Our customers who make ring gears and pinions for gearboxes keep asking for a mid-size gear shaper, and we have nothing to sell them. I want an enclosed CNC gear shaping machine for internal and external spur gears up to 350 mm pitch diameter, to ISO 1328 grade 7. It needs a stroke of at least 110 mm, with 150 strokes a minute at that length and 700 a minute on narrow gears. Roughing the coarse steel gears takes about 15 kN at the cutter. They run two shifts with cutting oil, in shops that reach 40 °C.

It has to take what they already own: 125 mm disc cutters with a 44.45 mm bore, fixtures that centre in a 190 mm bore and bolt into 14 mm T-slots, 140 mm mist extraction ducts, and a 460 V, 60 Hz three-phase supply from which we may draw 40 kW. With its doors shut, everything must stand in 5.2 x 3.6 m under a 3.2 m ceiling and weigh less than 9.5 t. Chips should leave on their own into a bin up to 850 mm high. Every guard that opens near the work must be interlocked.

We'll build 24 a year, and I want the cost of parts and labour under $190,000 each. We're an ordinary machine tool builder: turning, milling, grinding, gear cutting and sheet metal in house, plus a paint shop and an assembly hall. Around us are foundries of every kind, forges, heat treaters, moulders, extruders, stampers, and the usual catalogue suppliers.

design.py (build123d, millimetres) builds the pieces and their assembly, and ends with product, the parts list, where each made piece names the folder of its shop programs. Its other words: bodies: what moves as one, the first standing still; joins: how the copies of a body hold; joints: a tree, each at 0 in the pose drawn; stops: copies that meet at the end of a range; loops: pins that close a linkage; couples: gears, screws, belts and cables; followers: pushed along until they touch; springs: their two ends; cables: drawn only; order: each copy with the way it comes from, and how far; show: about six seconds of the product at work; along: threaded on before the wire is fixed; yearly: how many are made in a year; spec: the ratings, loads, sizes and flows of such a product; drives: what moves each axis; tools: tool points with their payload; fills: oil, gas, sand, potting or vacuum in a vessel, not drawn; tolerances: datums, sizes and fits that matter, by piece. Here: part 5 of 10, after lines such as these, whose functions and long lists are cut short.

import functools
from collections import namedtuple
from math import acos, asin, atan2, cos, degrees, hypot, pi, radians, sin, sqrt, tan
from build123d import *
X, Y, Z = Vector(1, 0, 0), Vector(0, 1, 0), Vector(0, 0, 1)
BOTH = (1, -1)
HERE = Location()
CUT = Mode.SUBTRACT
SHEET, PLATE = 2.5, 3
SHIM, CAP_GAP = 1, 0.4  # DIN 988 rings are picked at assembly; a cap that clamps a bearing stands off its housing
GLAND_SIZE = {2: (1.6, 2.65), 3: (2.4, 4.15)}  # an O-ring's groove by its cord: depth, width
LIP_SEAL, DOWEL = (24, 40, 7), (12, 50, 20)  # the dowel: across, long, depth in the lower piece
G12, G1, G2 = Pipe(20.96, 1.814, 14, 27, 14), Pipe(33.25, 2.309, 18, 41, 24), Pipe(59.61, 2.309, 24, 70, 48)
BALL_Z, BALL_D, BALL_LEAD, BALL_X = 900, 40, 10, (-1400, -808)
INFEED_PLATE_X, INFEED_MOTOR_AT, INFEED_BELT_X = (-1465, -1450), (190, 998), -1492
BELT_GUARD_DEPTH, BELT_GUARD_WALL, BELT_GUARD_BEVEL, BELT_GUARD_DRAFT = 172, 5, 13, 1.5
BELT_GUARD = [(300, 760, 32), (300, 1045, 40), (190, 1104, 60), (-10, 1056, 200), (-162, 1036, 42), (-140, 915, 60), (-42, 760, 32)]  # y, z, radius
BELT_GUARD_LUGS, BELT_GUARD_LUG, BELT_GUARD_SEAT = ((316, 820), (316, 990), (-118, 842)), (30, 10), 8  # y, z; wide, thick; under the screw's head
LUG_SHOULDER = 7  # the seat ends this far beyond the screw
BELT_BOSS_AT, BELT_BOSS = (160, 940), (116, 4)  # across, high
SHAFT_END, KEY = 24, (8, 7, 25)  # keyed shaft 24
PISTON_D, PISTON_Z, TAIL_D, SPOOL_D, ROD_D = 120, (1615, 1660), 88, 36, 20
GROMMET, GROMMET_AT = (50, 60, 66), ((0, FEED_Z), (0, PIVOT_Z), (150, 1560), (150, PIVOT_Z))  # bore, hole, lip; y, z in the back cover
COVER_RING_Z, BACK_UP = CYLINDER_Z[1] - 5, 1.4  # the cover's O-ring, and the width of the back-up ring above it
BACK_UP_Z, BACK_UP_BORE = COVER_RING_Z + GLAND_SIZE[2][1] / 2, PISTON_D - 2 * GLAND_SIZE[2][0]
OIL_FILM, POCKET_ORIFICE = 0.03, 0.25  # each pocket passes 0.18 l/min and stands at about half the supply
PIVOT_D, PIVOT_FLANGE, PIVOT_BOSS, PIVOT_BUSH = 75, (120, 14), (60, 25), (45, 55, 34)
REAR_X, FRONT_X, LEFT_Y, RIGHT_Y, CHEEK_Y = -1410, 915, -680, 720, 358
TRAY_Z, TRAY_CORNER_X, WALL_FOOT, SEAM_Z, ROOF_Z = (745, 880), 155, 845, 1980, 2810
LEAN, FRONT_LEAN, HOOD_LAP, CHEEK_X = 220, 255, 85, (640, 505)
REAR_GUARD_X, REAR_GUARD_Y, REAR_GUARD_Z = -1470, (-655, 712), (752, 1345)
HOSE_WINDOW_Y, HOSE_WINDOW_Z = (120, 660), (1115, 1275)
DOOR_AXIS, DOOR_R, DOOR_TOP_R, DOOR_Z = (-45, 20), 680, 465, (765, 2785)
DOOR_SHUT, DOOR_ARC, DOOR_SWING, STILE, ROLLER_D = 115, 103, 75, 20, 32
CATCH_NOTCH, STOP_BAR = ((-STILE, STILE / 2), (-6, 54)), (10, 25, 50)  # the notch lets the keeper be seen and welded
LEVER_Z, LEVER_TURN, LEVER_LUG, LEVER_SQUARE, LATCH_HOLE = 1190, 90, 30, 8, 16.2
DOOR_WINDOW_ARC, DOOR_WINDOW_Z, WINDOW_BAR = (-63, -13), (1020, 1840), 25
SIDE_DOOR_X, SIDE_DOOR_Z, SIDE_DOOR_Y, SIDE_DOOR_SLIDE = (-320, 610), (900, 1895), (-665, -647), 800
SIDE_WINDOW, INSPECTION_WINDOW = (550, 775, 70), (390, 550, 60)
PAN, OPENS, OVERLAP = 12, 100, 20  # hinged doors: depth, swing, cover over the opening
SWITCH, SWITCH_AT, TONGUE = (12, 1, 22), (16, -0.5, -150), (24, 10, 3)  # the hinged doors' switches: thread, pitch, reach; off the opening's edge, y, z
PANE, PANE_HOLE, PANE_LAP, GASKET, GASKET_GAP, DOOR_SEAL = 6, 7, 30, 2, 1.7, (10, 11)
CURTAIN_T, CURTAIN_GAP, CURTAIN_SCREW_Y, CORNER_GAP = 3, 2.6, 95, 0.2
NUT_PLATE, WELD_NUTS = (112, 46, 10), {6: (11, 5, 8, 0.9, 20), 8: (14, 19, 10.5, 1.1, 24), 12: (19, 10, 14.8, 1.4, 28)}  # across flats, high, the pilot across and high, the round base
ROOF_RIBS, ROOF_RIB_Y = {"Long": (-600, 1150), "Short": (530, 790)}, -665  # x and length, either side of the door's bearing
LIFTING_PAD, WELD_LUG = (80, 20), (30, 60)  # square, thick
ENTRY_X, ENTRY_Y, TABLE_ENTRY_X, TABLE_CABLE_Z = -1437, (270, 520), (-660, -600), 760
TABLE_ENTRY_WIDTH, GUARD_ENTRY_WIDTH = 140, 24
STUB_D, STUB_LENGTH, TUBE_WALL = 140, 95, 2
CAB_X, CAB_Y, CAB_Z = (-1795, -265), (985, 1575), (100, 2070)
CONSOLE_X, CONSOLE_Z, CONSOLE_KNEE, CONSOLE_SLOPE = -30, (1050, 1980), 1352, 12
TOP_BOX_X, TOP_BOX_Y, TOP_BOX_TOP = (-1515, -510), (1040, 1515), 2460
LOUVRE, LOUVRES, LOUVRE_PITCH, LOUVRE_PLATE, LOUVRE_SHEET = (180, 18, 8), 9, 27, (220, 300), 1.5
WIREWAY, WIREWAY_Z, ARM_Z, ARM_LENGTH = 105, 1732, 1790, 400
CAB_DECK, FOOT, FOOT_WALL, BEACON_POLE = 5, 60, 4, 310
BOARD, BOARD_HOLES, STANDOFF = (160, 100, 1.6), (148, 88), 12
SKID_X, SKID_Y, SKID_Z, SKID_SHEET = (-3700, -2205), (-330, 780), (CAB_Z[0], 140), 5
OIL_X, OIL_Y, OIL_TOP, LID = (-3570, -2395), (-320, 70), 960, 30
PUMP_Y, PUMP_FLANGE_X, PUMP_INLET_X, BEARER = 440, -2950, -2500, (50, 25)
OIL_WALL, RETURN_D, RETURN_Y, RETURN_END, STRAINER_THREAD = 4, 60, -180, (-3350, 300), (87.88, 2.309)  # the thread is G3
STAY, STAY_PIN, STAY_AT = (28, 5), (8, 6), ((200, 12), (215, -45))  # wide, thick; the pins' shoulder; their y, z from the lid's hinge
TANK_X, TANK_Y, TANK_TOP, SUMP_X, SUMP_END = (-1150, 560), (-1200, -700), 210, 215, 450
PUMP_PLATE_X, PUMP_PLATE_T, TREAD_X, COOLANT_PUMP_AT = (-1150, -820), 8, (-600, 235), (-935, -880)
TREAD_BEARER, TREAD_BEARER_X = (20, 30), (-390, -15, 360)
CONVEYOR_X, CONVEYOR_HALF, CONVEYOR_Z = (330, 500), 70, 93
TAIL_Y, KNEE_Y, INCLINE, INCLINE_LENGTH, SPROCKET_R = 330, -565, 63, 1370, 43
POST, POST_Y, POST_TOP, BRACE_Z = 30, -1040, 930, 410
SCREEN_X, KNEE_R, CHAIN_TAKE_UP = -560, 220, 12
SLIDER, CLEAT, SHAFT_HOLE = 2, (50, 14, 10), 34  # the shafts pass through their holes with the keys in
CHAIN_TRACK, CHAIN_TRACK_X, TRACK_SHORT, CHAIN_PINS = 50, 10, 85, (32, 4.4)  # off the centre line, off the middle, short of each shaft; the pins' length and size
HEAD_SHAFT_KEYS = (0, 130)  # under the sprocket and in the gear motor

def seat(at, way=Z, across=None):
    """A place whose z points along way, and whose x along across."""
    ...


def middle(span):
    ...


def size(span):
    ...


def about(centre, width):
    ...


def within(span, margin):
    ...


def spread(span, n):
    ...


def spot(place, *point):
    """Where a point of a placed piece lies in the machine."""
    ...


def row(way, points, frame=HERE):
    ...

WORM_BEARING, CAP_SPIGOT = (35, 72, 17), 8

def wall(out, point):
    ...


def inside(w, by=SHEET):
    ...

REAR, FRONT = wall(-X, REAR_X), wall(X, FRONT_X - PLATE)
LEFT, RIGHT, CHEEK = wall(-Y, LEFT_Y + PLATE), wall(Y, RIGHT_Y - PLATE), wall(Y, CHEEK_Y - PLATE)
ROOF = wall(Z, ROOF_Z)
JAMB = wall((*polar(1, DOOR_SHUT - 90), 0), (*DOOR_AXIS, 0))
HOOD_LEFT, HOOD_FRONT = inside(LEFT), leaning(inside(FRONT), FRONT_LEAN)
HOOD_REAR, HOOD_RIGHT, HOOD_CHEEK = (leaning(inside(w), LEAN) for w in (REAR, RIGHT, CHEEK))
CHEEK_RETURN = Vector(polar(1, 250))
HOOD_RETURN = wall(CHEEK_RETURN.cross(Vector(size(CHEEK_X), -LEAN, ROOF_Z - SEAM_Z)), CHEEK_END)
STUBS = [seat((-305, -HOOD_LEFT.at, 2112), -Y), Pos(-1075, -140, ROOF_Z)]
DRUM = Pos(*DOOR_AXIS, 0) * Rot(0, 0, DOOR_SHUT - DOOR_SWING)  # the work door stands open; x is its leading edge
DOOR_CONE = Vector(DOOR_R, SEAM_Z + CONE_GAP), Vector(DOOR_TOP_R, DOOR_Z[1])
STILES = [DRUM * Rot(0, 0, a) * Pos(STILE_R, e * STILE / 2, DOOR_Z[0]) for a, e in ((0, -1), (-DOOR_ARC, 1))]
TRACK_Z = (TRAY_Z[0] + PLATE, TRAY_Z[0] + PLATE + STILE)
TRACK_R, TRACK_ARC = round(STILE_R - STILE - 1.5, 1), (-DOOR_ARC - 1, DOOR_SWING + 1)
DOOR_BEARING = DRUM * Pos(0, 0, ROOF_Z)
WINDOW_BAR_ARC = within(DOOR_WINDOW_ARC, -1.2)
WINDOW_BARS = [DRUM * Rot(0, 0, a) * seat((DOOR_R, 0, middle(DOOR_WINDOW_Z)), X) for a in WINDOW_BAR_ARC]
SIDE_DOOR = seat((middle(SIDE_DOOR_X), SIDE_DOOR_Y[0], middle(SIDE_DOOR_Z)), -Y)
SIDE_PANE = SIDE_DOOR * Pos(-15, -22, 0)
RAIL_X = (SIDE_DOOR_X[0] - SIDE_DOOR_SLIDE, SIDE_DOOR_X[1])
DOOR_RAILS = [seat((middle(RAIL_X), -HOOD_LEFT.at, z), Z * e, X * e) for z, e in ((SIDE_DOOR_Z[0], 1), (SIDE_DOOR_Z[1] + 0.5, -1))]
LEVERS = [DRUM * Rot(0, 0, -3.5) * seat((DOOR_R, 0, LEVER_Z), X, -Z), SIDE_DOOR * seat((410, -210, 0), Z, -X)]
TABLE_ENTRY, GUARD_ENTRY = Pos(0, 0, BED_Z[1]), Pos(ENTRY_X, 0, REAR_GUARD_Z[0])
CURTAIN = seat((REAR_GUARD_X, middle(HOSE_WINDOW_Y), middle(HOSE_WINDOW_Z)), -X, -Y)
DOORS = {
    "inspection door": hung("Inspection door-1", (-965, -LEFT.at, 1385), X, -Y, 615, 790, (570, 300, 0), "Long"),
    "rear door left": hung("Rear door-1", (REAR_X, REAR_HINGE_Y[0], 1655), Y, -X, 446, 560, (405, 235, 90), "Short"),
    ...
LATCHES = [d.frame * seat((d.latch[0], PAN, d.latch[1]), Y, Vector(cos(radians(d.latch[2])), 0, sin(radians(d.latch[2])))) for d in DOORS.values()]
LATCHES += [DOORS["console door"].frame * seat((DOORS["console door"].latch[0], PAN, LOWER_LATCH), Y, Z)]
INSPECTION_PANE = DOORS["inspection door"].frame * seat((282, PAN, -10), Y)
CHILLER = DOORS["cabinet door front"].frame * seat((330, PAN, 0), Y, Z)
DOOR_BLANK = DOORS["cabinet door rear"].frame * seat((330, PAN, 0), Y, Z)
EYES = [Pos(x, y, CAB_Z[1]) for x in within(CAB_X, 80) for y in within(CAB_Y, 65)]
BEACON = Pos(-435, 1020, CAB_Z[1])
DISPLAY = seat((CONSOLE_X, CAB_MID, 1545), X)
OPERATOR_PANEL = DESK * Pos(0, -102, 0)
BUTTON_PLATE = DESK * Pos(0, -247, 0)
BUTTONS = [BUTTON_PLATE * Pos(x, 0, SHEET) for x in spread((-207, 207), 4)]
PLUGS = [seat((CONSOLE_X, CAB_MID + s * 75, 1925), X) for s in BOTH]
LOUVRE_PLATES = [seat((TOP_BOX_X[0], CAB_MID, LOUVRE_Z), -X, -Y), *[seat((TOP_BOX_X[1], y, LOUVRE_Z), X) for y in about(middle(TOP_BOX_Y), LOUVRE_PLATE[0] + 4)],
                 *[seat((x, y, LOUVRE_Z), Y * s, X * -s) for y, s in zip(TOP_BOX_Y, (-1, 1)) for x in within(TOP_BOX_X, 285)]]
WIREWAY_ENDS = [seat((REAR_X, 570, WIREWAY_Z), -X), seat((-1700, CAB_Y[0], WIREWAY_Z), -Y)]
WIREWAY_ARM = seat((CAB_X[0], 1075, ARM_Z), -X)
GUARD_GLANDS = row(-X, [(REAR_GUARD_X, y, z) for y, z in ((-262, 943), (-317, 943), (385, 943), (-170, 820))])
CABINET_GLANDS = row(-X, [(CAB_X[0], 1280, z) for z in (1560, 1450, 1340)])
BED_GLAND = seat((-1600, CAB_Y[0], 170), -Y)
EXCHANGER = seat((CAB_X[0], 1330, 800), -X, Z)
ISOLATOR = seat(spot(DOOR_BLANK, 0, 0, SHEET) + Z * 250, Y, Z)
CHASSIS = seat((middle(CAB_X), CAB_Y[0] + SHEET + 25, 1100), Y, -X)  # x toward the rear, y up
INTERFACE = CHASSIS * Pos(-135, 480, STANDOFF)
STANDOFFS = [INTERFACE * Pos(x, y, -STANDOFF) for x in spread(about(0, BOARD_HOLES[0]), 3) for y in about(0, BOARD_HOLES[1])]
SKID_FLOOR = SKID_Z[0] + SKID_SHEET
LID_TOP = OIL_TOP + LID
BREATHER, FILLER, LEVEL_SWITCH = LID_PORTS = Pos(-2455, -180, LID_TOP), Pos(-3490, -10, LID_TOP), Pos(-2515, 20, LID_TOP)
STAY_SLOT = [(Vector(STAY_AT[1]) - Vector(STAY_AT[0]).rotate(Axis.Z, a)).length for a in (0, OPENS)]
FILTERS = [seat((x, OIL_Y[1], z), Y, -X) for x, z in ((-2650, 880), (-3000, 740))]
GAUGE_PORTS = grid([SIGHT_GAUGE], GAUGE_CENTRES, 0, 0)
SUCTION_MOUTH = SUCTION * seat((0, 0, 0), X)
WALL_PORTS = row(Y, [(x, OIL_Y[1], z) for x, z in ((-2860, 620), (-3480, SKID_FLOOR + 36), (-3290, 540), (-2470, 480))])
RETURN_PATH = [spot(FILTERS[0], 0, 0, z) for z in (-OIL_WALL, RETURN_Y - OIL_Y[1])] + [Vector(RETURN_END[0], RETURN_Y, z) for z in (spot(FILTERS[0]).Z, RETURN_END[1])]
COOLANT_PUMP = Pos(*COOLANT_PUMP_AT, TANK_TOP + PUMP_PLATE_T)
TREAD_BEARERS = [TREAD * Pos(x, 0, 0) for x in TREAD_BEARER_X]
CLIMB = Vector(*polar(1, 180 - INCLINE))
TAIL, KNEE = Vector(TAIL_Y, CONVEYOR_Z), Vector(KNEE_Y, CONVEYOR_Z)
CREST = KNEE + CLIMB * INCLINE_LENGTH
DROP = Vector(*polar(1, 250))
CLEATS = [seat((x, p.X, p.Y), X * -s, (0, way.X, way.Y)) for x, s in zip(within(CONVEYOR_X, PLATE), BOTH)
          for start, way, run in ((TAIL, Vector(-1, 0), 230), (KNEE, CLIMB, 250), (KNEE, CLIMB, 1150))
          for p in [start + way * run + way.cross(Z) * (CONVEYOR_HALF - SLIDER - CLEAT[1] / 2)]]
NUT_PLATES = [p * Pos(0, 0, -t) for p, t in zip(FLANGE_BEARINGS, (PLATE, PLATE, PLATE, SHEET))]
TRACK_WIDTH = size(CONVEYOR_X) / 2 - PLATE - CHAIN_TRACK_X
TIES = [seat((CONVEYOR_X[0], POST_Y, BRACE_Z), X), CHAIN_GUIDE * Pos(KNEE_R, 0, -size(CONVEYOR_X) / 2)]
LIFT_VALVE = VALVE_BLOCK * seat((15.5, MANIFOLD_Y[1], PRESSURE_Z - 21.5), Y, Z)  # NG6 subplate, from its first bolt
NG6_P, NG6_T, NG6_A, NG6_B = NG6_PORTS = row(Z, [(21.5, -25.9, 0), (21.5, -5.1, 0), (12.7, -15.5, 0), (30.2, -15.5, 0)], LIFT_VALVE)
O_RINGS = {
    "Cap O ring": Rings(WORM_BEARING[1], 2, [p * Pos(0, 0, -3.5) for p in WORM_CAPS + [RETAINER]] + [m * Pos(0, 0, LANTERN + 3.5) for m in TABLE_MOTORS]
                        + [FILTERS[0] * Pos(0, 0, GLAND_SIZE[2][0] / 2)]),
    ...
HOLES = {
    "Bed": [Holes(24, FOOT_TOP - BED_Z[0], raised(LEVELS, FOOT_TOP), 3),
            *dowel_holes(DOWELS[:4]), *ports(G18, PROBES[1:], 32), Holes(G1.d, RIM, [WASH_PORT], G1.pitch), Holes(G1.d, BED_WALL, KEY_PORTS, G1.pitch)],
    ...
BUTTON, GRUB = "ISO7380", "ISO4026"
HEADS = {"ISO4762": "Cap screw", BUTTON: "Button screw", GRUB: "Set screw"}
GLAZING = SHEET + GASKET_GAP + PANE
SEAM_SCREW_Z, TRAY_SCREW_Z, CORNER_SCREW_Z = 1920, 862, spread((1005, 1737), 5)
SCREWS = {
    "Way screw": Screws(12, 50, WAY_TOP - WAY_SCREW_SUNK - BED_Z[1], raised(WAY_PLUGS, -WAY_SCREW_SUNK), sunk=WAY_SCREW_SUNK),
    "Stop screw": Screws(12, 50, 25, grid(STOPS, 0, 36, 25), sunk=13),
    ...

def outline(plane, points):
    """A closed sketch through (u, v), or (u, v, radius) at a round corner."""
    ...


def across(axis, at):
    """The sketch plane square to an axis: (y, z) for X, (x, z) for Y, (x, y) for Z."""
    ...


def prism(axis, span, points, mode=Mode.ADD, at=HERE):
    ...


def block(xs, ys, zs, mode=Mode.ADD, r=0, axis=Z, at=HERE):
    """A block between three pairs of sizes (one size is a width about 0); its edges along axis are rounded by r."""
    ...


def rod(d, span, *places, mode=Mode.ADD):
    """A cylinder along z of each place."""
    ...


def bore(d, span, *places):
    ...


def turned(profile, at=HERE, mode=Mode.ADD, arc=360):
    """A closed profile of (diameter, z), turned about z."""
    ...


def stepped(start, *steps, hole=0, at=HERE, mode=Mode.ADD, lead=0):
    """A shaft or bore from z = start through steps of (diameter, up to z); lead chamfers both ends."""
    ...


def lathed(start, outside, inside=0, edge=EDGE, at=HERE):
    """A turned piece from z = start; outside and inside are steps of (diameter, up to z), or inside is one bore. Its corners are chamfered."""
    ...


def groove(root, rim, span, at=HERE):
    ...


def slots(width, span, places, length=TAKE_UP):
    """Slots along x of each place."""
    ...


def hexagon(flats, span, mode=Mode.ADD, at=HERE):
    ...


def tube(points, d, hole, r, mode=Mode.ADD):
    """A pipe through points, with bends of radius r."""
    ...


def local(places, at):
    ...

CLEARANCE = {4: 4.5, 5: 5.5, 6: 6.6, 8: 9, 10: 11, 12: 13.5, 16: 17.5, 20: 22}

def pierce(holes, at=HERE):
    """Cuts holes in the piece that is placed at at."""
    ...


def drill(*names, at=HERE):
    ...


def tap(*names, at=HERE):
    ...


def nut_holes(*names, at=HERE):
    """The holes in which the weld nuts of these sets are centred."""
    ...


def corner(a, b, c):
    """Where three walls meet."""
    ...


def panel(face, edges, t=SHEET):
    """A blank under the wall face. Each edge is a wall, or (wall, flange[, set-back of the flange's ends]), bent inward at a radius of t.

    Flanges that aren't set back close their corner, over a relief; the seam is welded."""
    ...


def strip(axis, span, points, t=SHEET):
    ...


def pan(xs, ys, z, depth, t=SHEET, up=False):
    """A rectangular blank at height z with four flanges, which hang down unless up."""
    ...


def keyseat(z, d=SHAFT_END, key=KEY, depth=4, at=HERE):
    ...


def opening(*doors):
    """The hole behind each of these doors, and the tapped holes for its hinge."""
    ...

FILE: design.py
def make_rear_guard():
    depth = REAR_X - REAR_GUARD_X
    with BuildPart() as guard:
        panel(wall(-X, REAR_GUARD_X), [(wall(-Y, REAR_GUARD_Y[0]), depth), (wall(-Z, REAR_GUARD_Z[0]), depth),
                                       (wall(Y, REAR_GUARD_Y[1]), depth), (wall(Z, REAR_GUARD_Z[1]), depth)])
        block(about(REAR_GUARD_X, 10), HOSE_WINDOW_Y, HOSE_WINDOW_Z, CUT, 15, X)
        bore(70, about(REAR_GUARD_X, 10), *row(X, [(0, 0, BALL_Z), (0, *INFEED_MOTOR_AT)]))
        bore(14, (0, 20), *SCREWS["Infeed plate screw"].places)  # the key passes the pulley and reaches the belt's take-up
        bore(32.5, (-5, 0), *GUARD_GLANDS)
        block(GUARD_ENTRY_WIDTH, ENTRY_Y, 10, CUT, 3, at=GUARD_ENTRY)
        tap("Belt guard screw", "Curtain screw")
    return guard.part


def belt_guard_body(by=0, past=0):
    """The guard's outside; drawn in by its wall it is the room within, which runs past the joint."""
    corners, plan = [Vector(*p[:2]) for p in BELT_GUARD], []
    for k, p in enumerate(corners):
        a, b = (p - corners[k - 1]).normalized(), (corners[(k + 1) % len(corners)] - p).normalized()
        q = p + Z.cross(a + b) * (by / (1 + a.dot(b)))
        plan.append((q.X, q.Y, BELT_GUARD[k][2] + (-by if a.cross(b).Z > 0 else by)))
    boss, proud, depth = BELT_BOSS[0] - by, BELT_BOSS[1], BELT_GUARD_DEPTH - by
    with BuildPart(mode=Mode.PRIVATE) as body:
        extrude(outline(across(X, REAR_GUARD_X).reverse(), [(u, -v, r) for u, v, r in plan]), depth, taper=BELT_GUARD_DRAFT)
        chamfer(body.faces().sort_by(Axis.X)[0].edges(), BELT_GUARD_BEVEL - 0.6 * by)
        turned([(0, -2), (boss + 10, -2), (boss + 10, 0), (boss, 0, 3), (boss - proud, proud), (0, proud)], seat((REAR_GUARD_X - depth, *BELT_BOSS_AT), -X))
        if past:
            extrude(outline(across(X, REAR_GUARD_X), plan), past, taper=5)
    return body.part


def belt_guard_casting():
    width, thickness = BELT_GUARD_LUG
    with BuildPart(mode=Mode.PRIVATE) as casting:
        add(belt_guard_body())
        for y, z in BELT_GUARD_LUGS:
            inward = Vector(0, 1 if y < 0 else -1, 0)
            with BuildSketch(Plane(Vector(REAR_GUARD_X, y, z) + inward * width / 2, x_dir=inward, z_dir=-X)) as lug:
                SlotCenterToCenter(width, width)
            extrude(lug.sketch, thickness, taper=5)
    return casting.part


def make_belt_guard():
    width, thickness = BELT_GUARD_LUG
    with BuildPart() as guard:
        add(belt_guard_casting())
        add(belt_guard_body(BELT_GUARD_WALL), mode=CUT)
        for y, z in BELT_GUARD_LUGS:
            block((-LUG_SHOULDER, width), width, (BELT_GUARD_SEAT, thickness), CUT, at=seat((REAR_GUARD_X, y, z), -X, Y if y > 0 else -Y))
        drill("Belt guard screw")
    return guard.part


def make_hose_curtain():
    with BuildPart() as curtain:
        block(size(HOSE_WINDOW_Y) + 30, (-90, CURTAIN_SCREW_Y + 13), (0, CURTAIN_T))
        for x in spread((-240, 240), 9):
            block(about(x, 8), (-100, 78), (0, CURTAIN_T), CUT, 3)
        drill("Curtain screw", at=CURTAIN)
    return curtain.part


def make_curtain_clamp():
    with BuildPart() as clamp:
        block(size(HOSE_WINDOW_Y) + 30, about(CURTAIN_SCREW_Y, 26), (CURTAIN_GAP, CURTAIN_GAP + SHEET), r=3)
        drill("Curtain screw", at=CURTAIN)
    return clamp.part


def make_hood_left():
    back, front, lap = REAR_X + SHEET, FRONT.at - SHEET, SEAM_SCREW_Z
    with BuildPart() as side:
        prism(Y, (-HOOD_LEFT.at, -HOOD_LEFT.at + SHEET), [(back, SEAM_Z), (back + 50, SEAM_Z), (back + 50, lap), (front - 50, lap), (front - 50, SEAM_Z),
                                                          (front, SEAM_Z), (front - FRONT_LEAN, ROOF_Z), (back + LEAN, ROOF_Z)])
        bore(STUB_D - 6, (-5, 0), STUBS[0])
        tap("Hood screw", "Stub screw")
    return side.part


def make_hood_rear():
    with BuildPart() as rear:
        panel(HOOD_REAR, [(inside(REAR), 42, 8), (inside(HOOD_LEFT), 30, 15), ROOF, (inside(HOOD_RIGHT), 30, 15)])
        opening("hood hatch left", "hood hatch right")
        tap("Hood screw")
    return rear.part


def make_hood_front():
    with BuildPart() as front:
        panel(HOOD_FRONT, [(inside(FRONT), HOOD_LAP, 8), (inside(HOOD_LEFT), 30, 15), ROOF, (inside(HOOD_CHEEK), 30, 15)])
        tap("Hood screw")
    return front.part


def make_hood_right():
    with BuildPart() as side:
        panel(HOOD_RIGHT, [(inside(RIGHT), HOOD_LAP, 50), HOOD_REAR, ROOF, (JAMB, 108, 4)])
        block((DOOR_R - 60, DOOR_R + 120), (-15, 5), (SEAM_Z - 60, SEAM_Z), CUT, at=DRUM * Rot(0, 0, DOOR_SWING))
        tap("Hood screw")
    return side.part


def make_hood_cheek():
    with BuildPart() as cheek:
        panel(HOOD_CHEEK, [wall(-Z, SEAM_Z + 1), HOOD_FRONT, ROOF, (HOOD_RETURN, 98)])
        block(about(CHEEK_X[0], 200), about(CHEEK_Y, 300), (SEAM_Z - 60, SEAM_Z + 0.2), CUT)
    return cheek.part


def make_roof():
    tip = corner(ROOF, HOOD_CHEEK, inside(HOOD_RETURN, 4))
    with BuildPart() as roof:
        panel(ROOF, [*[(inside(w), 30, 45) for w in (HOOD_RIGHT, HOOD_REAR, HOOD_LEFT, HOOD_FRONT, HOOD_CHEEK)],
                     inside(HOOD_RETURN, 4), wall(Y, tip + CHEEK_RETURN * 115), inside(JAMB, 4)])
        rod(2 * DOOR_TOP_R + 20, (-SHEET, 0), DOOR_BEARING)
        bore(26, (-SHEET, 0), DOOR_BEARING)
        bore(STUB_D - 6, (-SHEET, 0), STUBS[1])
        drill("Door bearing screw", "Roof plug")
        tap("Stub screw")
    return roof.part


def make_lifting_pad():
    side, t = LIFTING_PAD
    with BuildPart() as pad:  # it spreads the pull of an eye bolt in the roof, or of a motor's foot on the skid
        block(side, side, (-t, 0))
        pierce(HOLES["Lifting pad"])
    return pad.part


def make_weld_lug():
    side, length = WELD_LUG
    with BuildPart() as lug:  # it carries a pin of the lid's stay, or an end of the lamp
        block(side, side, (-length, 0))
        pierce(HOLES["Weld lug"])
    return lug.part


def make_stub_flange():
    with BuildPart() as flange:
        stepped(0, (STUB_D + 70, SHEET), hole=STUB_D - 6)
        drill("Stub screw", at=STUBS[1])
    return flange.part


def make_mist_stub():
    with BuildPart() as stub:
        stepped(SHEET, (STUB_D, STUB_LENGTH), hole=STUB_D - 2 * TUBE_WALL)
    return stub.part


def door_shell(profile, arc=(-DOOR_ARC, 0)):
    turned([(2 * r, z) for r, z in profile], Rot(0, 0, arc[0]), arc=size(arc))


def door_window_opening():
    spread_of = tan(radians(size(DOOR_WINDOW_ARC) / 2))
    loft([outline(Plane(Rot(0, 0, middle(DOOR_WINDOW_ARC)) * across(X, x).location),
                  [(s * x * spread_of, DOOR_WINDOW_Z[k], 70) for s, k in ((-1, 0), (1, 0), (1, 1), (-1, 1))]) for x in (DOOR_R - 90, DOOR_R + 10)], ruled=True, mode=CUT)


def make_work_door():
    with BuildPart() as door:
        door_shell([(DOOR_R - SHEET, DOOR_Z[0]), (DOOR_R, DOOR_Z[0]), (DOOR_R, SEAM_Z), (DOOR_R - SHEET, SEAM_Z)])
        door_window_opening()
        bore(LATCH_HOLE, about(0, 4 * SHEET), DRUM.inverse() * LEVERS[0])
        drill("Door window screw", at=DRUM)
        tap("Actuator screw", at=DRUM)
    return door.part


def make_work_door_top():
    low, high = DOOR_CONE
    inward = Z.cross(high - low).normalized() * SHEET
    with BuildPart() as cone:
        door_shell([tuple(p)[:2] for p in (low + inward, low, high, high + inward)])
    return cone.part


def make_work_door_sector():
    with BuildPart() as sector:
        door_shell([(0, DOOR_Z[1]), (DOOR_TOP_R, DOOR_Z[1]), (DOOR_TOP_R, DOOR_Z[1] + 5), (0, DOOR_Z[1] + 5)])
        rod(100, (DOOR_Z[1], DOOR_Z[1] + 5))
        bore(20.2, (DOOR_Z[1], DOOR_Z[1] + 5))
    return sector.part


def make_work_door_pin():
    with BuildPart() as pin:
        lathed(-6, [(36, 0), (20, ROOF_Z - DOOR_Z[1] + 35)])
    return pin.part


def make_door_stile():
    with BuildPart() as stile:
        block(STILE, STILE, (0, SEAM_Z - DOOR_Z[0] - 5))
        pierce(HOLES["Door stile"], STILES[0])
    return stile.part


# Each pane lies on a gasket, and a tapped frame clamps it; its holes are wide enough for it to grow.
GASKET_DEPTH, PANE_DEPTH, FRAME_DEPTH = (SHEET, SHEET + GASKET), (GLAZING - PANE, GLAZING), (GLAZING, GLAZING + PLATE)


def glazing_holes(screws, at, depth):
    bore({GASKET_DEPTH: CLEARANCE[5], PANE_DEPTH: PANE_HOLE, FRAME_DEPTH: 5}[depth], (-depth[1] - 1, 0), *local(SCREWS[screws].places, at))


def curved_layer(depth, zs, arc):
    outer, inner = (DOOR_R - d for d in depth)
    door_shell([(inner, zs[0]), (outer, zs[0]), (outer, zs[1]), (inner, zs[1])], arc)


def rolled_band(depth):
    """The curved pane's frame and its gasket are two such bands between two straight bars."""
    curved_layer(depth, (DOOR_WINDOW_Z[0] - WINDOW_BAR, DOOR_WINDOW_Z[0]), within(WINDOW_BAR_ARC, degrees(asin(WINDOW_BAR / 2 / (DOOR_R - depth[1])))))


def straight_bar(depth):
    sag = WINDOW_BAR ** 2 / 8 / (DOOR_R - depth[0]) if depth == FRAME_DEPTH else 0
    block(WINDOW_BAR, size(DOOR_WINDOW_Z) + 2 * WINDOW_BAR, (-depth[1] - sag, -depth[0] - sag))
    glazing_holes("Door window screw", WINDOW_BARS[0], depth)


def make_work_door_window():
    with BuildPart() as pane:
        curved_layer(PANE_DEPTH, within(DOOR_WINDOW_Z, -WINDOW_BAR), within(DOOR_WINDOW_ARC, -2.5))
        glazing_holes("Door window screw", DRUM, PANE_DEPTH)
    return pane.part


def make_window_bar_gasket():
    with BuildPart() as gasket:
        straight_bar(GASKET_DEPTH)
    return gasket.part


def make_work_window_gasket():
    with BuildPart() as gasket:
        rolled_band(GASKET_DEPTH)
    return gasket.part


def make_window_bar():
    with BuildPart() as bar:
        straight_bar(FRAME_DEPTH)
    return bar.part


def make_work_window_frame():
    with BuildPart() as frame:
        rolled_band(FRAME_DEPTH)
    return frame.part


def make_door_track():
    inner, outer = about(TRACK_R, STILE)
    with BuildPart() as track:
        door_shell([(inner, TRACK_Z[0]), (outer, TRACK_Z[0]), (outer, TRACK_Z[1]), (inner, TRACK_Z[1])], TRACK_ARC)
    return track.part


def make_nut_plate():
    length, width, t = NUT_PLATE
    with BuildPart() as plate:  # behind a flange bearing
        block(length, width, (-t, 0), r=10)
        bore(SHAFT_HOLE, (-t, 0))
        tap("Door bearing screw", at=NUT_PLATES[3])
    return plate.part


def make_switch_tab():
    edge, back = SWITCH_AT[0], SHEET + SWITCH_AT[1]
    with BuildPart() as tab:  # its notch sits on the edge of the door's opening
        prism(Z, (-PLATE, 0), [(-12, -9, 3), (edge, -9), (edge, back), (edge + 14, back), (edge + 14, 9, 3), (-12, 9, 3)])
        pierce(HOLES["Switch tab"])
    return tab.part


def make_door_stop():
    with BuildPart() as stop:  # one ends the work door's swing; the other two are the keepers behind which the doors' hooks drop
        block(STOP_BAR[0], (0, STOP_BAR[1]), (0, STOP_BAR[2]))
    return stop.part


def make_side_door():
    with BuildPart() as door:
        pan(about(0, size(SIDE_DOOR_X)), about(0, size(SIDE_DOOR_Z)), 0, size(SIDE_DOOR_Y))
        block(*SIDE_WINDOW[:2], 10, CUT, SIDE_WINDOW[2], at=SIDE_DOOR.inverse() * SIDE_PANE)
        bore(LATCH_HOLE, about(0, 4 * SHEET), SIDE_DOOR.inverse() * LEVERS[1])
        drill("Side window screw", at=SIDE_DOOR)
        tap("Actuator screw", at=SIDE_DOOR)
    return door.part


def flat_glazing(window, screws, at, depth):
    (width, height, r), span = window, (-depth[1], -depth[0])
    block(width + 2 * PANE_LAP, height + 2 * PANE_LAP, span, r=r)
    if depth != PANE_DEPTH:
        block(width, height, span, CUT, r)
    glazing_holes(screws, at, depth)


def make_side_window():
    with BuildPart() as pane:
        flat_glazing(SIDE_WINDOW, "Side window screw", SIDE_PANE, PANE_DEPTH)
    return pane.part


def make_side_window_gasket():
    with BuildPart() as gasket:
        flat_glazing(SIDE_WINDOW, "Side window screw", SIDE_PANE, GASKET_DEPTH)
    return gasket.part


def make_side_window_frame():
    with BuildPart() as frame:
        flat_glazing(SIDE_WINDOW, "Side window screw", SIDE_PANE, FRAME_DEPTH)
    return frame.part


def make_inspection_window():
    with BuildPart() as pane:
        flat_glazing(INSPECTION_WINDOW, "Inspection window screw", INSPECTION_PANE, PANE_DEPTH)
    return pane.part


def make_inspection_window_gasket():
    with BuildPart() as gasket:
        flat_glazing(INSPECTION_WINDOW, "Inspection window screw", INSPECTION_PANE, GASKET_DEPTH)
    return gasket.part


def make_inspection_window_frame():
    with BuildPart() as frame:
        flat_glazing(INSPECTION_WINDOW, "Inspection window screw", INSPECTION_PANE, FRAME_DEPTH)
    return frame.part


RAIL_GROOVE, RAIL_DEPTH, RAIL_CUTTER = within(tuple(y + HOOD_LEFT.at for y in SIDE_DOOR_Y), -0.3), 12, 8
RAIL_CORNERS = [(s * (size(RAIL_X) / 2 - 2), y) for s in BOTH for y in within(RAIL_GROOVE, 2)[::s]]


def make_door_rail():
    with BuildPart() as rail:
        block(size(RAIL_X) + 20, (0, 35), (-15, RAIL_DEPTH))
        block(size(RAIL_X), RAIL_GROOVE, (0, RAIL_DEPTH), CUT)
        bore(RAIL_CUTTER, (0, RAIL_DEPTH), *[Pos(*p, 0) for p in RAIL_CORNERS])
        tap("Door rail screw", at=DOOR_RAILS[0])
    return rail.part


def leaf(name):
    """A hinged door: a shallow pan with the hole for its latch."""
    d = DOORS[name]
    panel(wall(Y, PAN), [(wall(-X, 0), PAN), (wall(-Z, -d.height / 2), PAN), (wall(X, d.width), PAN), (wall(Z, d.height / 2), PAN)])
    bore(LATCH_HOLE, about(PAN, 10), seat((d.latch[0], 0, d.latch[1]), Y))
    return d.frame


def make_inspection_door():
    with BuildPart() as door:
        frame = leaf("inspection door")
        block(*INSPECTION_WINDOW[:2], 10, CUT, INSPECTION_WINDOW[2], at=frame.inverse() * INSPECTION_PANE)
        drill("Inspection window screw", "Pull screw", at=frame)
    return door.part


def make_rear_door():
    with BuildPart() as door:
        leaf("rear door left")
    return door.part


def make_hood_hatch():
    with BuildPart() as door:
        leaf("hood hatch left")
    return door.part


def make_front_door():
    with BuildPart() as door:
        leaf("front door")
    return door.part


# ================================================================ Cabinet and console
def make_cabinet_shell():
    (back, front), (near, far) = CAB_X, CAB_Y
    with BuildPart() as shell:
        strip(Z, within(CAB_Z, CAB_DECK), [(back, far - SHEET), (back, near), (front, near), (front, far - SHEET)])
        opening("console door")
        block(about(front, 10), within(CAB_Y, 60), within(CONSOLE_Z, 80), CUT, 10, X)
        for mouth in (WIREWAY_ENDS[1], WIREWAY_ARM):
            block(WIREWAY - 15, WIREWAY - 15, 10, CUT, 5, at=mouth)
        block(560, 240, 10, CUT, 10, at=EXCHANGER)
        bore(32.5, (-5, 0), *CABINET_GLANDS, BED_GLAND)
        nut_holes("Exchanger screw")
        tap("Wireway screw", "Arm screw")
    return shell.part


def make_cabinet_door_frame():
    with BuildPart() as frame:
        block(CAB_X, (CAB_Y[1] - SHEET, CAB_Y[1]), within(CAB_Z, CAB_DECK))
        opening("cabinet door front")
        opening("cabinet door rear")
    return frame.part


def make_cabinet_floor():
    with BuildPart() as floor:
        block(CAB_X, CAB_Y, (CAB_Z[0], CAB_Z[0] + CAB_DECK), r=3)
    return floor.part


def make_cabinet_roof():
    with BuildPart() as roof:
        block(CAB_X, CAB_Y, (CAB_Z[1] - CAB_DECK, CAB_Z[1]), r=3)
        bore(CLEARANCE[16], (-CAB_DECK, 0), *EYES, BEACON)
        pierce(HOLES["Cabinet roof"])
        nut_holes("Transformer screw")
        tap("Top box screw")
    return roof.part


def make_foot():
    with BuildPart() as foot:
        box_tube(CAB_Z[0], FOOT, FOOT_WALL)
    return foot.part


def make_cabinet_door():
    with BuildPart() as door:
        frame = leaf("cabinet door front")
        for s in BOTH:
            block(about(s * 250, 260), 260, 10, CUT, 10, at=frame.inverse() * CHILLER)
        nut_holes("Chiller screw", at=frame)
    return door.part


def make_door_blank():
    with BuildPart() as blank:
        block(960, 330, (0, SHEET), r=10)
        block(120, 40, 10, CUT, 10, at=DOOR_BLANK.inverse() * ISOLATOR)
        drill("Door blank screw", at=DOOR_BLANK)
        tap("Isolator screw", at=DOOR_BLANK)
    return blank.part


def make_console_door():
    with BuildPart() as door:
        frame = leaf("console door")
        bore(LATCH_HOLE, about(0, 10), frame.inverse() * LATCHES[-1])
    return door.part


def make_cabinet_chassis():
    with BuildPart() as chassis:
        strip(Y, about(0, 1700), [(660, -25), (660, 0), (-660, 0), (-660, -25)])
        block(WIREWAY, WIREWAY, 80, CUT, 5, at=CHASSIS.inverse() * WIREWAY_ENDS[1])
        pierce(HOLES["Cabinet chassis"], CHASSIS)
        tap("Amplifier screw", "Gear rail screw", "Wire duct screw", at=CHASSIS)
    return chassis.part


def make_interface_board():
    with BuildPart() as board:  # drives the three valve coils, and conditions the pressure and temperature signals
        block(*BOARD[:2], (0, BOARD[2]))
        bore(4.3, (STANDOFF, STANDOFF + BOARD[2]), *local(STANDOFFS, INTERFACE))
    return board.part


def console_profile():
    toe = CONSOLE_X + (CONSOLE_KNEE - CONSOLE_Z[0]) * tan(radians(CONSOLE_SLOPE))
    return [(CAB_X[1], CONSOLE_Z[0]), (toe, CONSOLE_Z[0]), (CONSOLE_X, CONSOLE_KNEE), (CONSOLE_X, CONSOLE_Z[1]), (CAB_X[1], CONSOLE_Z[1])]


def make_console_shell():
    with BuildPart() as shell:
        strip(Y, within(CAB_Y, SHEET), console_profile())
        block(484, 340, 10, CUT, 5, at=DISPLAY)
        block(484, 154, 10, CUT, 5, at=OPERATOR_PANEL)
        block(470, 64, 10, CUT, 5, at=BUTTON_PLATE)
        bore(22.5, (-5, 0), *PLUGS)  # 22 hole
        tap("Display screw", "Operator panel screw", "Button plate screw")
    return shell.part


def make_console_side():
    with BuildPart() as side:
        a, toe, knee, top, b = console_profile()
        prism(Y, (0, SHEET), [a, (*toe, 2 * SHEET), knee, (*top, 2 * SHEET), b])
    return side.part


def make_button_plate():
    with BuildPart() as plate:
        block(520, 98, (0, SHEET), r=3)
        bore(22.5, (-SHEET, 0), *local(BUTTONS, BUTTON_PLATE))  # 22 hole
        drill("Button plate screw", at=BUTTON_PLATE)
    return plate.part


def make_transformer_box():
    (back, front), (near, far) = TOP_BOX_X, TOP_BOX_Y
    with BuildPart() as box:
        strip(Y, within(TOP_BOX_Y, SHEET), [(front, CAB_Z[1]), (front, TOP_BOX_TOP), (back, TOP_BOX_TOP), (back, CAB_Z[1])])
        for plate in LOUVRE_PLATES[:3]:
            block(LOUVRE_PLATE[0] - 40, LOUVRE_PLATE[1] - 40, 10, CUT, 5, at=plate)
        tap("Louvre screw")
    return box.part


def make_transformer_box_side():
    here = Pos(0, TOP_BOX_Y[0], 0)
    with BuildPart() as side:
        (back, front), low = TOP_BOX_X, CAB_Z[1]
        prism(Y, (0, SHEET), [(back, low), (front, low), (front, TOP_BOX_TOP, 2 * SHEET), (back, TOP_BOX_TOP, 2 * SHEET)])
        for plate in local(LOUVRE_PLATES[3:5], here):
            block(LOUVRE_PLATE[0] - 40, LOUVRE_PLATE[1] - 40, 10, CUT, 5, at=plate)
        tap("Louvre screw", at=here)
    return side.part


def make_louvre_plate():
    length, width, height = LOUVRE
    with BuildPart() as hood:
        prism(X, about(0, length), [(-width / 2, 0), (width / 2, 0), (-width / 2, height)])
        prism(Y, about(0, width + 2), [(-length / 2, 0), (length / 2, 0), (length / 2 - 2 * height, 2 * height), (2 * height - length / 2, 2 * height)], Mode.INTERSECT)
    with BuildPart() as plate:
        block(*LOUVRE_PLATE, (0, LOUVRE_SHEET))
        for z, mode in ((LOUVRE_SHEET, Mode.ADD), (0, CUT)):
            with Locations((0, 0, z)), GridLocations(0, LOUVRE_PITCH, 1, LOUVRES):
                add(hood.part, mode=mode)
        drill("Louvre screw", at=LOUVRE_PLATES[0])
    return plate.part


# ================================================================ Hydraulic power unit
def make_skid():
    with BuildPart() as skid:
        pan(SKID_X, SKID_Y, SKID_Z[0], size(SKID_Z), SKID_SHEET, up=True)
        nut_holes("Cooler screw")
    return skid.part


def make_skid_bearer():
    with BuildPart() as bearer:  # it carries the pump's motor out to the skid's rims
        block(BEARER[0], within(SKID_Y, 3 * SKID_SHEET), (-BEARER[1], 0))
    return bearer.part


def oil_section():
    return [(OIL_Y[0], OIL_TOP), (OIL_Y[0], SKID_FLOOR), (OIL_Y[1], SKID_FLOOR), (OIL_Y[1], OIL_TOP)]


def make_oil_tank():
    with BuildPart() as tank:
        strip(X, within(OIL_X, SKID_SHEET), oil_section()[:3], OIL_WALL)
    return tank.part


def make_oil_tank_wall():
    with BuildPart() as side:
        block(within(OIL_X, SKID_SHEET), (OIL_Y[1] - OIL_WALL, OIL_Y[1]), (SKID_FLOOR + OIL_WALL, OIL_TOP))
        bore(RETURN_D - 2 * TUBE_WALL, (-OIL_WALL, 0), FILTERS[0])
        bore(35, (-OIL_WALL, 0), *WALL_PORTS)
        pierce(HOLES["Oil tank wall"])
        nut_holes("Filter screw")
    return side.part

def make_return_pipe():
    with BuildPart() as pipe:  # ends under the oil, on the far side of the baffle from the suction
        tube(RETURN_PATH, RETURN_D, RETURN_D - 2 * TUBE_WALL, 2 * RETURN_D)
    return pipe.part


def tank_end(span):
    a, b, c, d = oil_section()
    prism(X, span, [a, (*b, 2 * OIL_WALL), c, d])


def make_oil_tank_front():
    with BuildPart() as end:
        tank_end((OIL_X[1] - SKID_SHEET, OIL_X[1]))
        bore(90, (-SKID_SHEET, 0), SUCTION_MOUTH)
        nut_holes("Suction screw", "Oil box screw")
    return end.part


def make_oil_tank_back():
    with BuildPart() as end:
        tank_end((OIL_X[0], OIL_X[0] + SKID_SHEET))
        bore(WELD_NUTS[12][2], (-SKID_SHEET, 0), *GAUGE_PORTS)
    return end.part


def make_oil_baffle():
    (near, far), low = within(OIL_Y, OIL_WALL), SKID_FLOOR + OIL_WALL
    with BuildPart() as baffle:
        prism(X, (0, PLATE), [(near + 60, low), (far - 60, low), (far, low + 60), (far, 700), (near, 700), (near, low + 60)])
    return baffle.part


def make_oil_tank_lid():
    with BuildPart() as lid:
        pan(OIL_X, OIL_Y, LID_TOP, LID, PLATE)
        bore(35, (-PLATE, 0), *LID_PORTS)
        tap("Lid hinge screw")
    return lid.part


def make_lid_stay():
    (width, t), (shut, reach), d = STAY, STAY_SLOT, STAY_PIN[0]
    half, slot, ear = width / 2, d + 0.4, width / 2 + d + 2
    with BuildPart() as stay:  # its slot ends the lid's swing, and there its notch drops over the pin
        prism(Z, about(0, t), [(-half, -half, half - 0.5), (reach + half, -half, 6), (reach + half, ear, 6), (reach - width, ear, 6), (reach - 1.5 * width, half, 6),
                               (-half, half, half - 0.5)])
        bore(d + 0.3, about(0, t))
        slots(slot, about(0, t), [Pos(middle((shut - d, reach)), 0, 0)], reach - shut + d)
        slots(slot, about(0, t), [seat((reach, d / 2, 0), Z, Y)], d)
    return stay.part


def make_tank_socket():
    with BuildPart() as socket:  # G1 port
        lathed(-G1.length, [(50, 0)], G1.d)
    return socket.part


# ================================================================ Coolant tank and chip conveyor
def make_coolant_tank():
    with BuildPart() as tank:
        pan(TANK_X, TANK_Y, 0, TANK_TOP, PLATE, up=True)
        block((SUMP_X, TANK_X[1]), (TANK_Y[1] - 2 * PLATE, TANK_Y[1]), (0, TANK_TOP), CUT)
    return tank.part


def make_coolant_sump():
    with BuildPart() as sump:
        panel(wall(-Z, 0), [wall(-Y, TANK_Y[1] - 2 * PLATE), (wall(X, TANK_X[1]), TANK_TOP), (wall(Y, SUMP_END), TANK_TOP), (wall(-X, SUMP_X), TANK_TOP)], PLATE)
    return sump.part


def make_pump_plate():
    with BuildPart() as plate:
        block(PUMP_PLATE_X, TANK_Y, (TANK_TOP, TANK_TOP + PUMP_PLATE_T), r=6)
        bore(160, (-PUMP_PLATE_T, 0), COOLANT_PUMP)
        tap("Coolant pump screw")
    return plate.part


def make_coolant_screen():
    near, far = within(TANK_Y, PLATE)
    with BuildPart() as screen:  # keeps chips from the pump
        with BuildSketch(across(X, 0)) as blank:
            add(outline(Plane.XY, [(near, PLATE, PLATE), (far, PLATE, PLATE), (far, TANK_TOP - 5), (near, TANK_TOP - 5)]))
            with Locations((middle(TANK_Y), TANK_TOP / 2 + 10)), GridLocations(12, 75, 38, 2):
                Rectangle(2, 65, mode=CUT)
        extrude(blank.sketch, 2, dir=X)
    return screen.part


def make_chain_guide():
    inner, outer = KNEE_R - 25, KNEE_R + SPROCKET_R
    with BuildPart() as shoe:  # holds the chain's lower run down in the knee
        turned([(2 * inner, -3), (2 * outer, -3), (2 * outer, 3), (2 * inner, 3)], Rot(0, 0, -INCLINE / 2 - 5), arc=INCLINE + 10)
        block(about(KNEE_R, POST + 0.4), POST + 0.4, 10, CUT, 2 * TUBE_WALL)
    return shoe.part


def chain_track(offset):
    """A strip along a side plate. The chain's long pins run between the upper and the lower one, which also carry the magnets."""
    tail, knee, crest = beside(offset + PLATE / 2)
    strip(X, about(0, TRACK_WIDTH), [tail - X * TRACK_SHORT, bent(knee, KNEE_R - offset - PLATE / 2), crest - CLIMB * TRACK_SHORT], PLATE)


def make_upper_track():
    with BuildPart() as track:  # it holds the pulling run down in the knee
        chain_track(CHAIN_TRACK + PLATE / 2)
    return track.part


def make_lower_track():
    with BuildPart() as track:
        chain_track(-CHAIN_TRACK - PLATE / 2)
    return track.part


def make_tread_bearer():
    with BuildPart() as bearer:
        block(TREAD_BEARER[0], size(TANK_Y) - 2 * PLATE, (-TREAD_BEARER[1], 0))
        tap("Tread screw", at=TREAD_BEARERS[0])
    return bearer.part


def beside(offset):
    """Tail, knee and crest of the conveyor's centre line, moved toward the chip side."""
    up, out = Vector(0, 1), CLIMB.cross(Z)
    return TAIL + up * offset, KNEE + (up + out) * (offset / (1 + up.dot(out))), CREST + out * offset


def over_crest(offset, r):
    """The corner round which the chip side turns over the crest, and the lip at which it ends."""
    out, off = CLIMB.cross(Z), DROP.cross(Z)
    top = CREST + (out + off) * (offset / (1 + out.dot(off)))
    return (top.X, top.Y, r), CREST + off * offset + DROP * 150


def bent(point, r):
    return point.X, point.Y, r


TAIL_END = TAIL_Y + CONVEYOR_HALF + 5


def make_conveyor_side():
    rail = CONVEYOR_HALF + 15
    (tail, knee, _), (_, heel, under) = beside(rail), beside(-CONVEYOR_HALF)
    with BuildPart() as side:
        prism(X, (0, PLATE), [(TAIL_END, PLATE), (TAIL_END, tail.Y), bent(knee, 135), *over_crest(rail, rail), under - CLIMB * 80, heel, (heel.X, PLATE)])
        bore(SHAFT_HOLE, (0, PLATE), seat((0, CREST.X, CREST.Y), X))
        slots(SHAFT_HOLE, (0, PLATE), [seat((0, TAIL.X, TAIL.Y), X)], CHAIN_TAKE_UP)
        bolts = [seat((0, spot(p).Y, spot(p).Z), X) for p in SCREWS["Conveyor bearing screw"].places]
        bore(CLEARANCE[10], (0, PLATE), *bolts[:2])
        slots(CLEARANCE[10], (0, PLATE), bolts[2:4], CHAIN_TAKE_UP)
        block(POST + 0.4, POST + 0.4, 10, CUT, 2 * TUBE_WALL, at=Pos(-CONVEYOR_X[0], 0, 0) * TIES[1])
        drill("Slider screw", at=Pos(CONVEYOR_X[0], 0, 0))
        nut_holes("Gearmotor screw", at=Pos(CONVEYOR_X[1] - PLATE, 0, 0))
    return side.part


def make_conveyor_slider():
    tail, knee, _ = beside(CONVEYOR_HALF)
    with BuildPart() as slider:
        strip(X, within(CONVEYOR_X, PLATE), [(TAIL_END, tail.Y), bent(knee, 150), *over_crest(CONVEYOR_HALF, CONVEYOR_HALF - SLIDER)], SLIDER)
    return slider.part


def make_slider_cleat():
    length, height, t = CLEAT
    with BuildPart() as cleat:  # the slider unscrews from the sides, to reach the chain
        block(length, height, (-t, 0))
        tap("Slider screw", at=CLEATS[0])
    return cleat.part


def make_conveyor_belly():
    tail, heel, under = beside(-CONVEYOR_HALF)
    with BuildPart() as belly:
        strip(X, within(CONVEYOR_X, PLATE), [over_crest(CONVEYOR_HALF - 4, 0)[1] - DROP * 2, under - CLIMB * 80, heel, (TAIL_END, tail.Y), (TAIL_END, TAIL.Y + CONVEYOR_HALF - 2)])
    return belly.part


def make_chip_chute():
    half = size(within(CONVEYOR_X, PLATE + 1)) / 2  # it lifts out between the sides, with the slider
    with BuildPart() as chute:
        strip(Z, (0, 240), [(-half, 28), (-half, -2), (half, -2), (half, 28)], 2)
    return chute.part


def box_tube(length, side=POST, t=TUBE_WALL):
    block(side, side, (0, length), r=2 * t)
    block(side - 2 * t, side - 2 * t, (0, length), CUT, t)


def roof_rib(kind):
    with BuildPart() as rib:
        box_tube(ROOF_RIBS[kind][1])
    return rib.part


def make_long_rib():
    return roof_rib("Long")


def make_short_roof_rib():
    return roof_rib("Short")


def make_cabinet_mullion():
    with BuildPart() as mullion:  # it backs the frame between the doors, and carries the roof under the transformer
        box_tube(size(within(CAB_Z, CAB_DECK)))
    return mullion.part


def make_conveyor_post():
    with BuildPart() as post:
        box_tube(POST_TOP - PLATE)
    return post.part


def make_conveyor_tie():
    with BuildPart() as tie:
        box_tube(size(CONVEYOR_X))
    return tie.part


def make_conveyor_brace():
    with BuildPart() as brace:
        box_tube(290)
    return brace.part


def make_head_shaft():
    half = size(CONVEYOR_X) / 2
    with BuildPart() as shaft:
        lathed(-half - 35, [(20, -half - 2), (SHAFT_END, half + 80)], edge=0.5)
        for z in HEAD_SHAFT_KEYS:
            keyseat(z)
    return shaft.part


def make_tail_shaft():
    half = size(CONVEYOR_X) / 2
    with BuildPart() as shaft:
        lathed(-half - 35, [(20, -half - 2), (SHAFT_END, half + 2), (20, half + 35)], edge=0.5)
        keyseat(0)
    return shaft.part


# ================================================================ Bought parts
@functools.cache
def make_screw(head, d, length):
    with BuildPart() as screw:
        tip = [(0, -length), (d - 1.2, -length), (d, 0.6 - length), (d, 0)]
        if head == BUTTON:
            across_head, top, key = {4: 7.6, 5: 9.5, 6: 10.5, 8: 14}[d], 0.55 * d, 0.6 * d
            turned(tip + [(across_head, 0), (across_head, 0.15 * top), (0.88 * across_head, 0.55 * top), (0.75 * d, top), (0, top)])
        elif head == GRUB:
            top, key = 0, d / 2
            turned(tip + [(0, 0)])
        else:
            across_head, top, key = {5: 8.5, 6: 10, 8: 13, 10: 16, 12: 18, 16: 24, 20: 30}[d], d, {5: 4, 6: 5, 8: 6, 10: 8, 12: 10, 16: 14, 20: 17}[d]
            turned(tip + [(across_head, 0), (across_head, 0.9 * d), (across_head - 0.2 * d, d), (0, d)])
        hexagon(key, (top - (0.3 if head == BUTTON else 0.5) * d, top), CUT)
    return screw.part


def screw_kind(s):
    return f"{HEADS[s.head]} M{s.d}x{s.length}"


def screwed(kind):
    """The screws of one kind, set after set."""
    return [place * make_screw(s.head, s.d, s.length) for s in SCREWS.values() if screw_kind(s) == kind for place in s.places]


def make_levelling_screw():
    with BuildPart() as screw:
        rod(24, (-100, 0))
        hexagon(36, (0, 15))
    return screw.part


def make_nut(d, flats, height):
    with BuildPart() as nut:
        hexagon(flats, (0, height))
        bore(d, (0, height))
    return nut.part


def make_weld_nut(d):
    flats, height, pilot, proud, base = WELD_NUTS[d]
    with BuildPart() as nut:  # the long one is closed, for the oil tank's walls
        hexagon(flats, (-height, 0))
        stepped(-1.5, (base, 0), (pilot, proud))
        bore(d, (-min(height, 2 * d), proud))
    return nut.part


def make_lock_nut(d, outside, width):
    with BuildPart() as nut:
        stepped(0, (outside, width), hole=d, lead=1)
        for k in range(4):
            block((outside / 2 - 2.5, outside), 6, (0, width), CUT, at=Rot(0, 0, 90 * k + 45))
    return nut.part


def make_seal(inner, outer, span):
    squeeze = 0.08 * (outer - inner)
    with BuildPart() as seal:  # drawn at its free size
        turned([(inner - squeeze, middle(span)), (inner + 2, span[0]), (outer - 2, span[0]), (outer + squeeze, middle(span)), (outer - 2, span[1]), (inner + 2, span[1])])
    return seal.part


def make_o_ring(d, cord):
    with BuildPart() as seal:  # drawn at its free size
        Torus((d + cord) / 2, cord / 2)
    return seal.part


def make_back_up_ring():
    with BuildPart() as backing:  # it closes the gap behind the O-ring
        stepped(0, (PISTON_D, BACK_UP), hole=BACK_UP_BORE)
        block(10, 10, 0.3, CUT, at=Pos(PISTON_D / 2, 0, BACK_UP / 2) * Rot(30, 0, 0))  # the scarf cut
    return backing.part


def ring_size(name):
    """Bore and cord of the O-ring for a set of grooves."""
    d, cord, _ = O_RINGS[name]
    return int(d - 2 * GLAND_SIZE[cord][0]), cord


def sealed(name):
    return at_each(O_RINGS[name].places, make_o_ring(*ring_size(name)))


def face_groove(name, at=HERE):
    """For an O-ring in the face of a flange."""
    d, cord = ring_size(name)
    depth, width = GLAND_SIZE[cord]
    groove(*about(d + cord, 2 * width), (0, depth), at)


def make_shaft_seal(d, outside, width):
    with BuildPart() as seal:  # drawn at its free size; the lip is toward +z
        turned([(d + 1, 0), (outside + 0.3, 0), (outside + 0.3, width), (outside - 3, width), (outside - 3, 1.5), (d + 4, 1.5), (d + 4, width - 1), (d + 1, width - 1),
                (d - 1.4, width - 2), (d + 1, 2.5)])
    return seal.part


def make_fitting(pipe):
    """A straight male fitting with its hose's union nut."""
    with BuildPart() as fitting:
        lathed(-pipe.length, [(pipe.d, 2.2 * pipe.length)], edge=0.5)
        hexagon(pipe.flats, (0, 0.6 * pipe.length))
        hexagon(pipe.flats, (pipe.length, 2 * pipe.length))
        bore(pipe.bore, (-pipe.length, 3 * pipe.length))
    return fitting.part


def make_plug(pipe):
    with BuildPart() as screw_plug:
        lathed(-pipe.length, [(pipe.d, 0), (pipe.flats - 1, 4)], edge=0.5)
        hexagon(pipe.bore * 0.75, (-4, 4), CUT)
    return screw_plug.part


def make_screw_in(pipe, body, nose=()):
    """A device with a male thread and a hexagon; body and nose are steps of (diameter, up to z) beyond them."""
    with BuildPart() as device:
        lathed(-pipe.length, [(pipe.d, 8), *body], edge=0.5)
        hexagon(pipe.flats, (0, 8))
        if nose:
            lathed(pipe.length - 1, list(nose), edge=0.5, at=Rot(180, 0, 0))
    return device.part


def make_restrictor():
    with BuildPart() as jet:
        stepped(-8, (6, 0), hole=POCKET_ORIFICE, lead=0.5)
        hexagon(3, (-3, 0), CUT)
    return jet.part


def make_lift_valve():
    centre = Pos(20.25, -15.5, 0)
    with BuildPart() as valve:  # NG6 valve
        block(68, 46, (0, 50), r=3, at=centre)
        for s in BOTH:
            lathed(33, [(44, 88), (26, 100)], at=centre * seat((0, 0, 25), X * s))
            block(about(s * 58, 28), 28, (44, 72), r=3, at=centre)
        mouths = local(NG6_PORTS, LIFT_VALVE)
        bore(6, (0, 15), *mouths)
        bore(12, (0, 1.3), *mouths)
        drill("Lift valve screw", at=LIFT_VALVE)
    return valve.part


SHIMS = {"Pivot shim": PIVOT_BUSH[:2], "Worm shim": (56, WORM_BEARING[1])}


def make_shim(name, thickness=SHIM):
    d, outside = SHIMS[name]
    with BuildPart() as shim:  # it sets the saddle's end play, or the preload of a shaft's bearings
        stepped(0, (outside - 0.2, thickness), hole=d + 0.4)
    return shim.part


def make_grommet():
    hole, seat_d, lip = GROMMET
    with BuildPart() as grommet:
        lathed(-3, [(lip, 0), (seat_d, PLATE), (lip, PLATE + 3)], hole)
    return grommet.part


def make_dowel():
    with BuildPart() as pin:
        lathed(0, [(DOWEL[0], DOWEL[1])], edge=1.2)
    return pin.part


def make_key(d=SHAFT_END, key=KEY, depth=4):
    with BuildPart() as bar:
        with BuildSketch(across(X, d / 2 - depth)):
            SlotOverall(key[2], key[0], rotation=90)
        extrude(amount=key[1])
    return bar.part


def make_link_pin():
    with BuildPart() as pin:
        stepped(0, (10, 32), lead=1)
    return pin.part
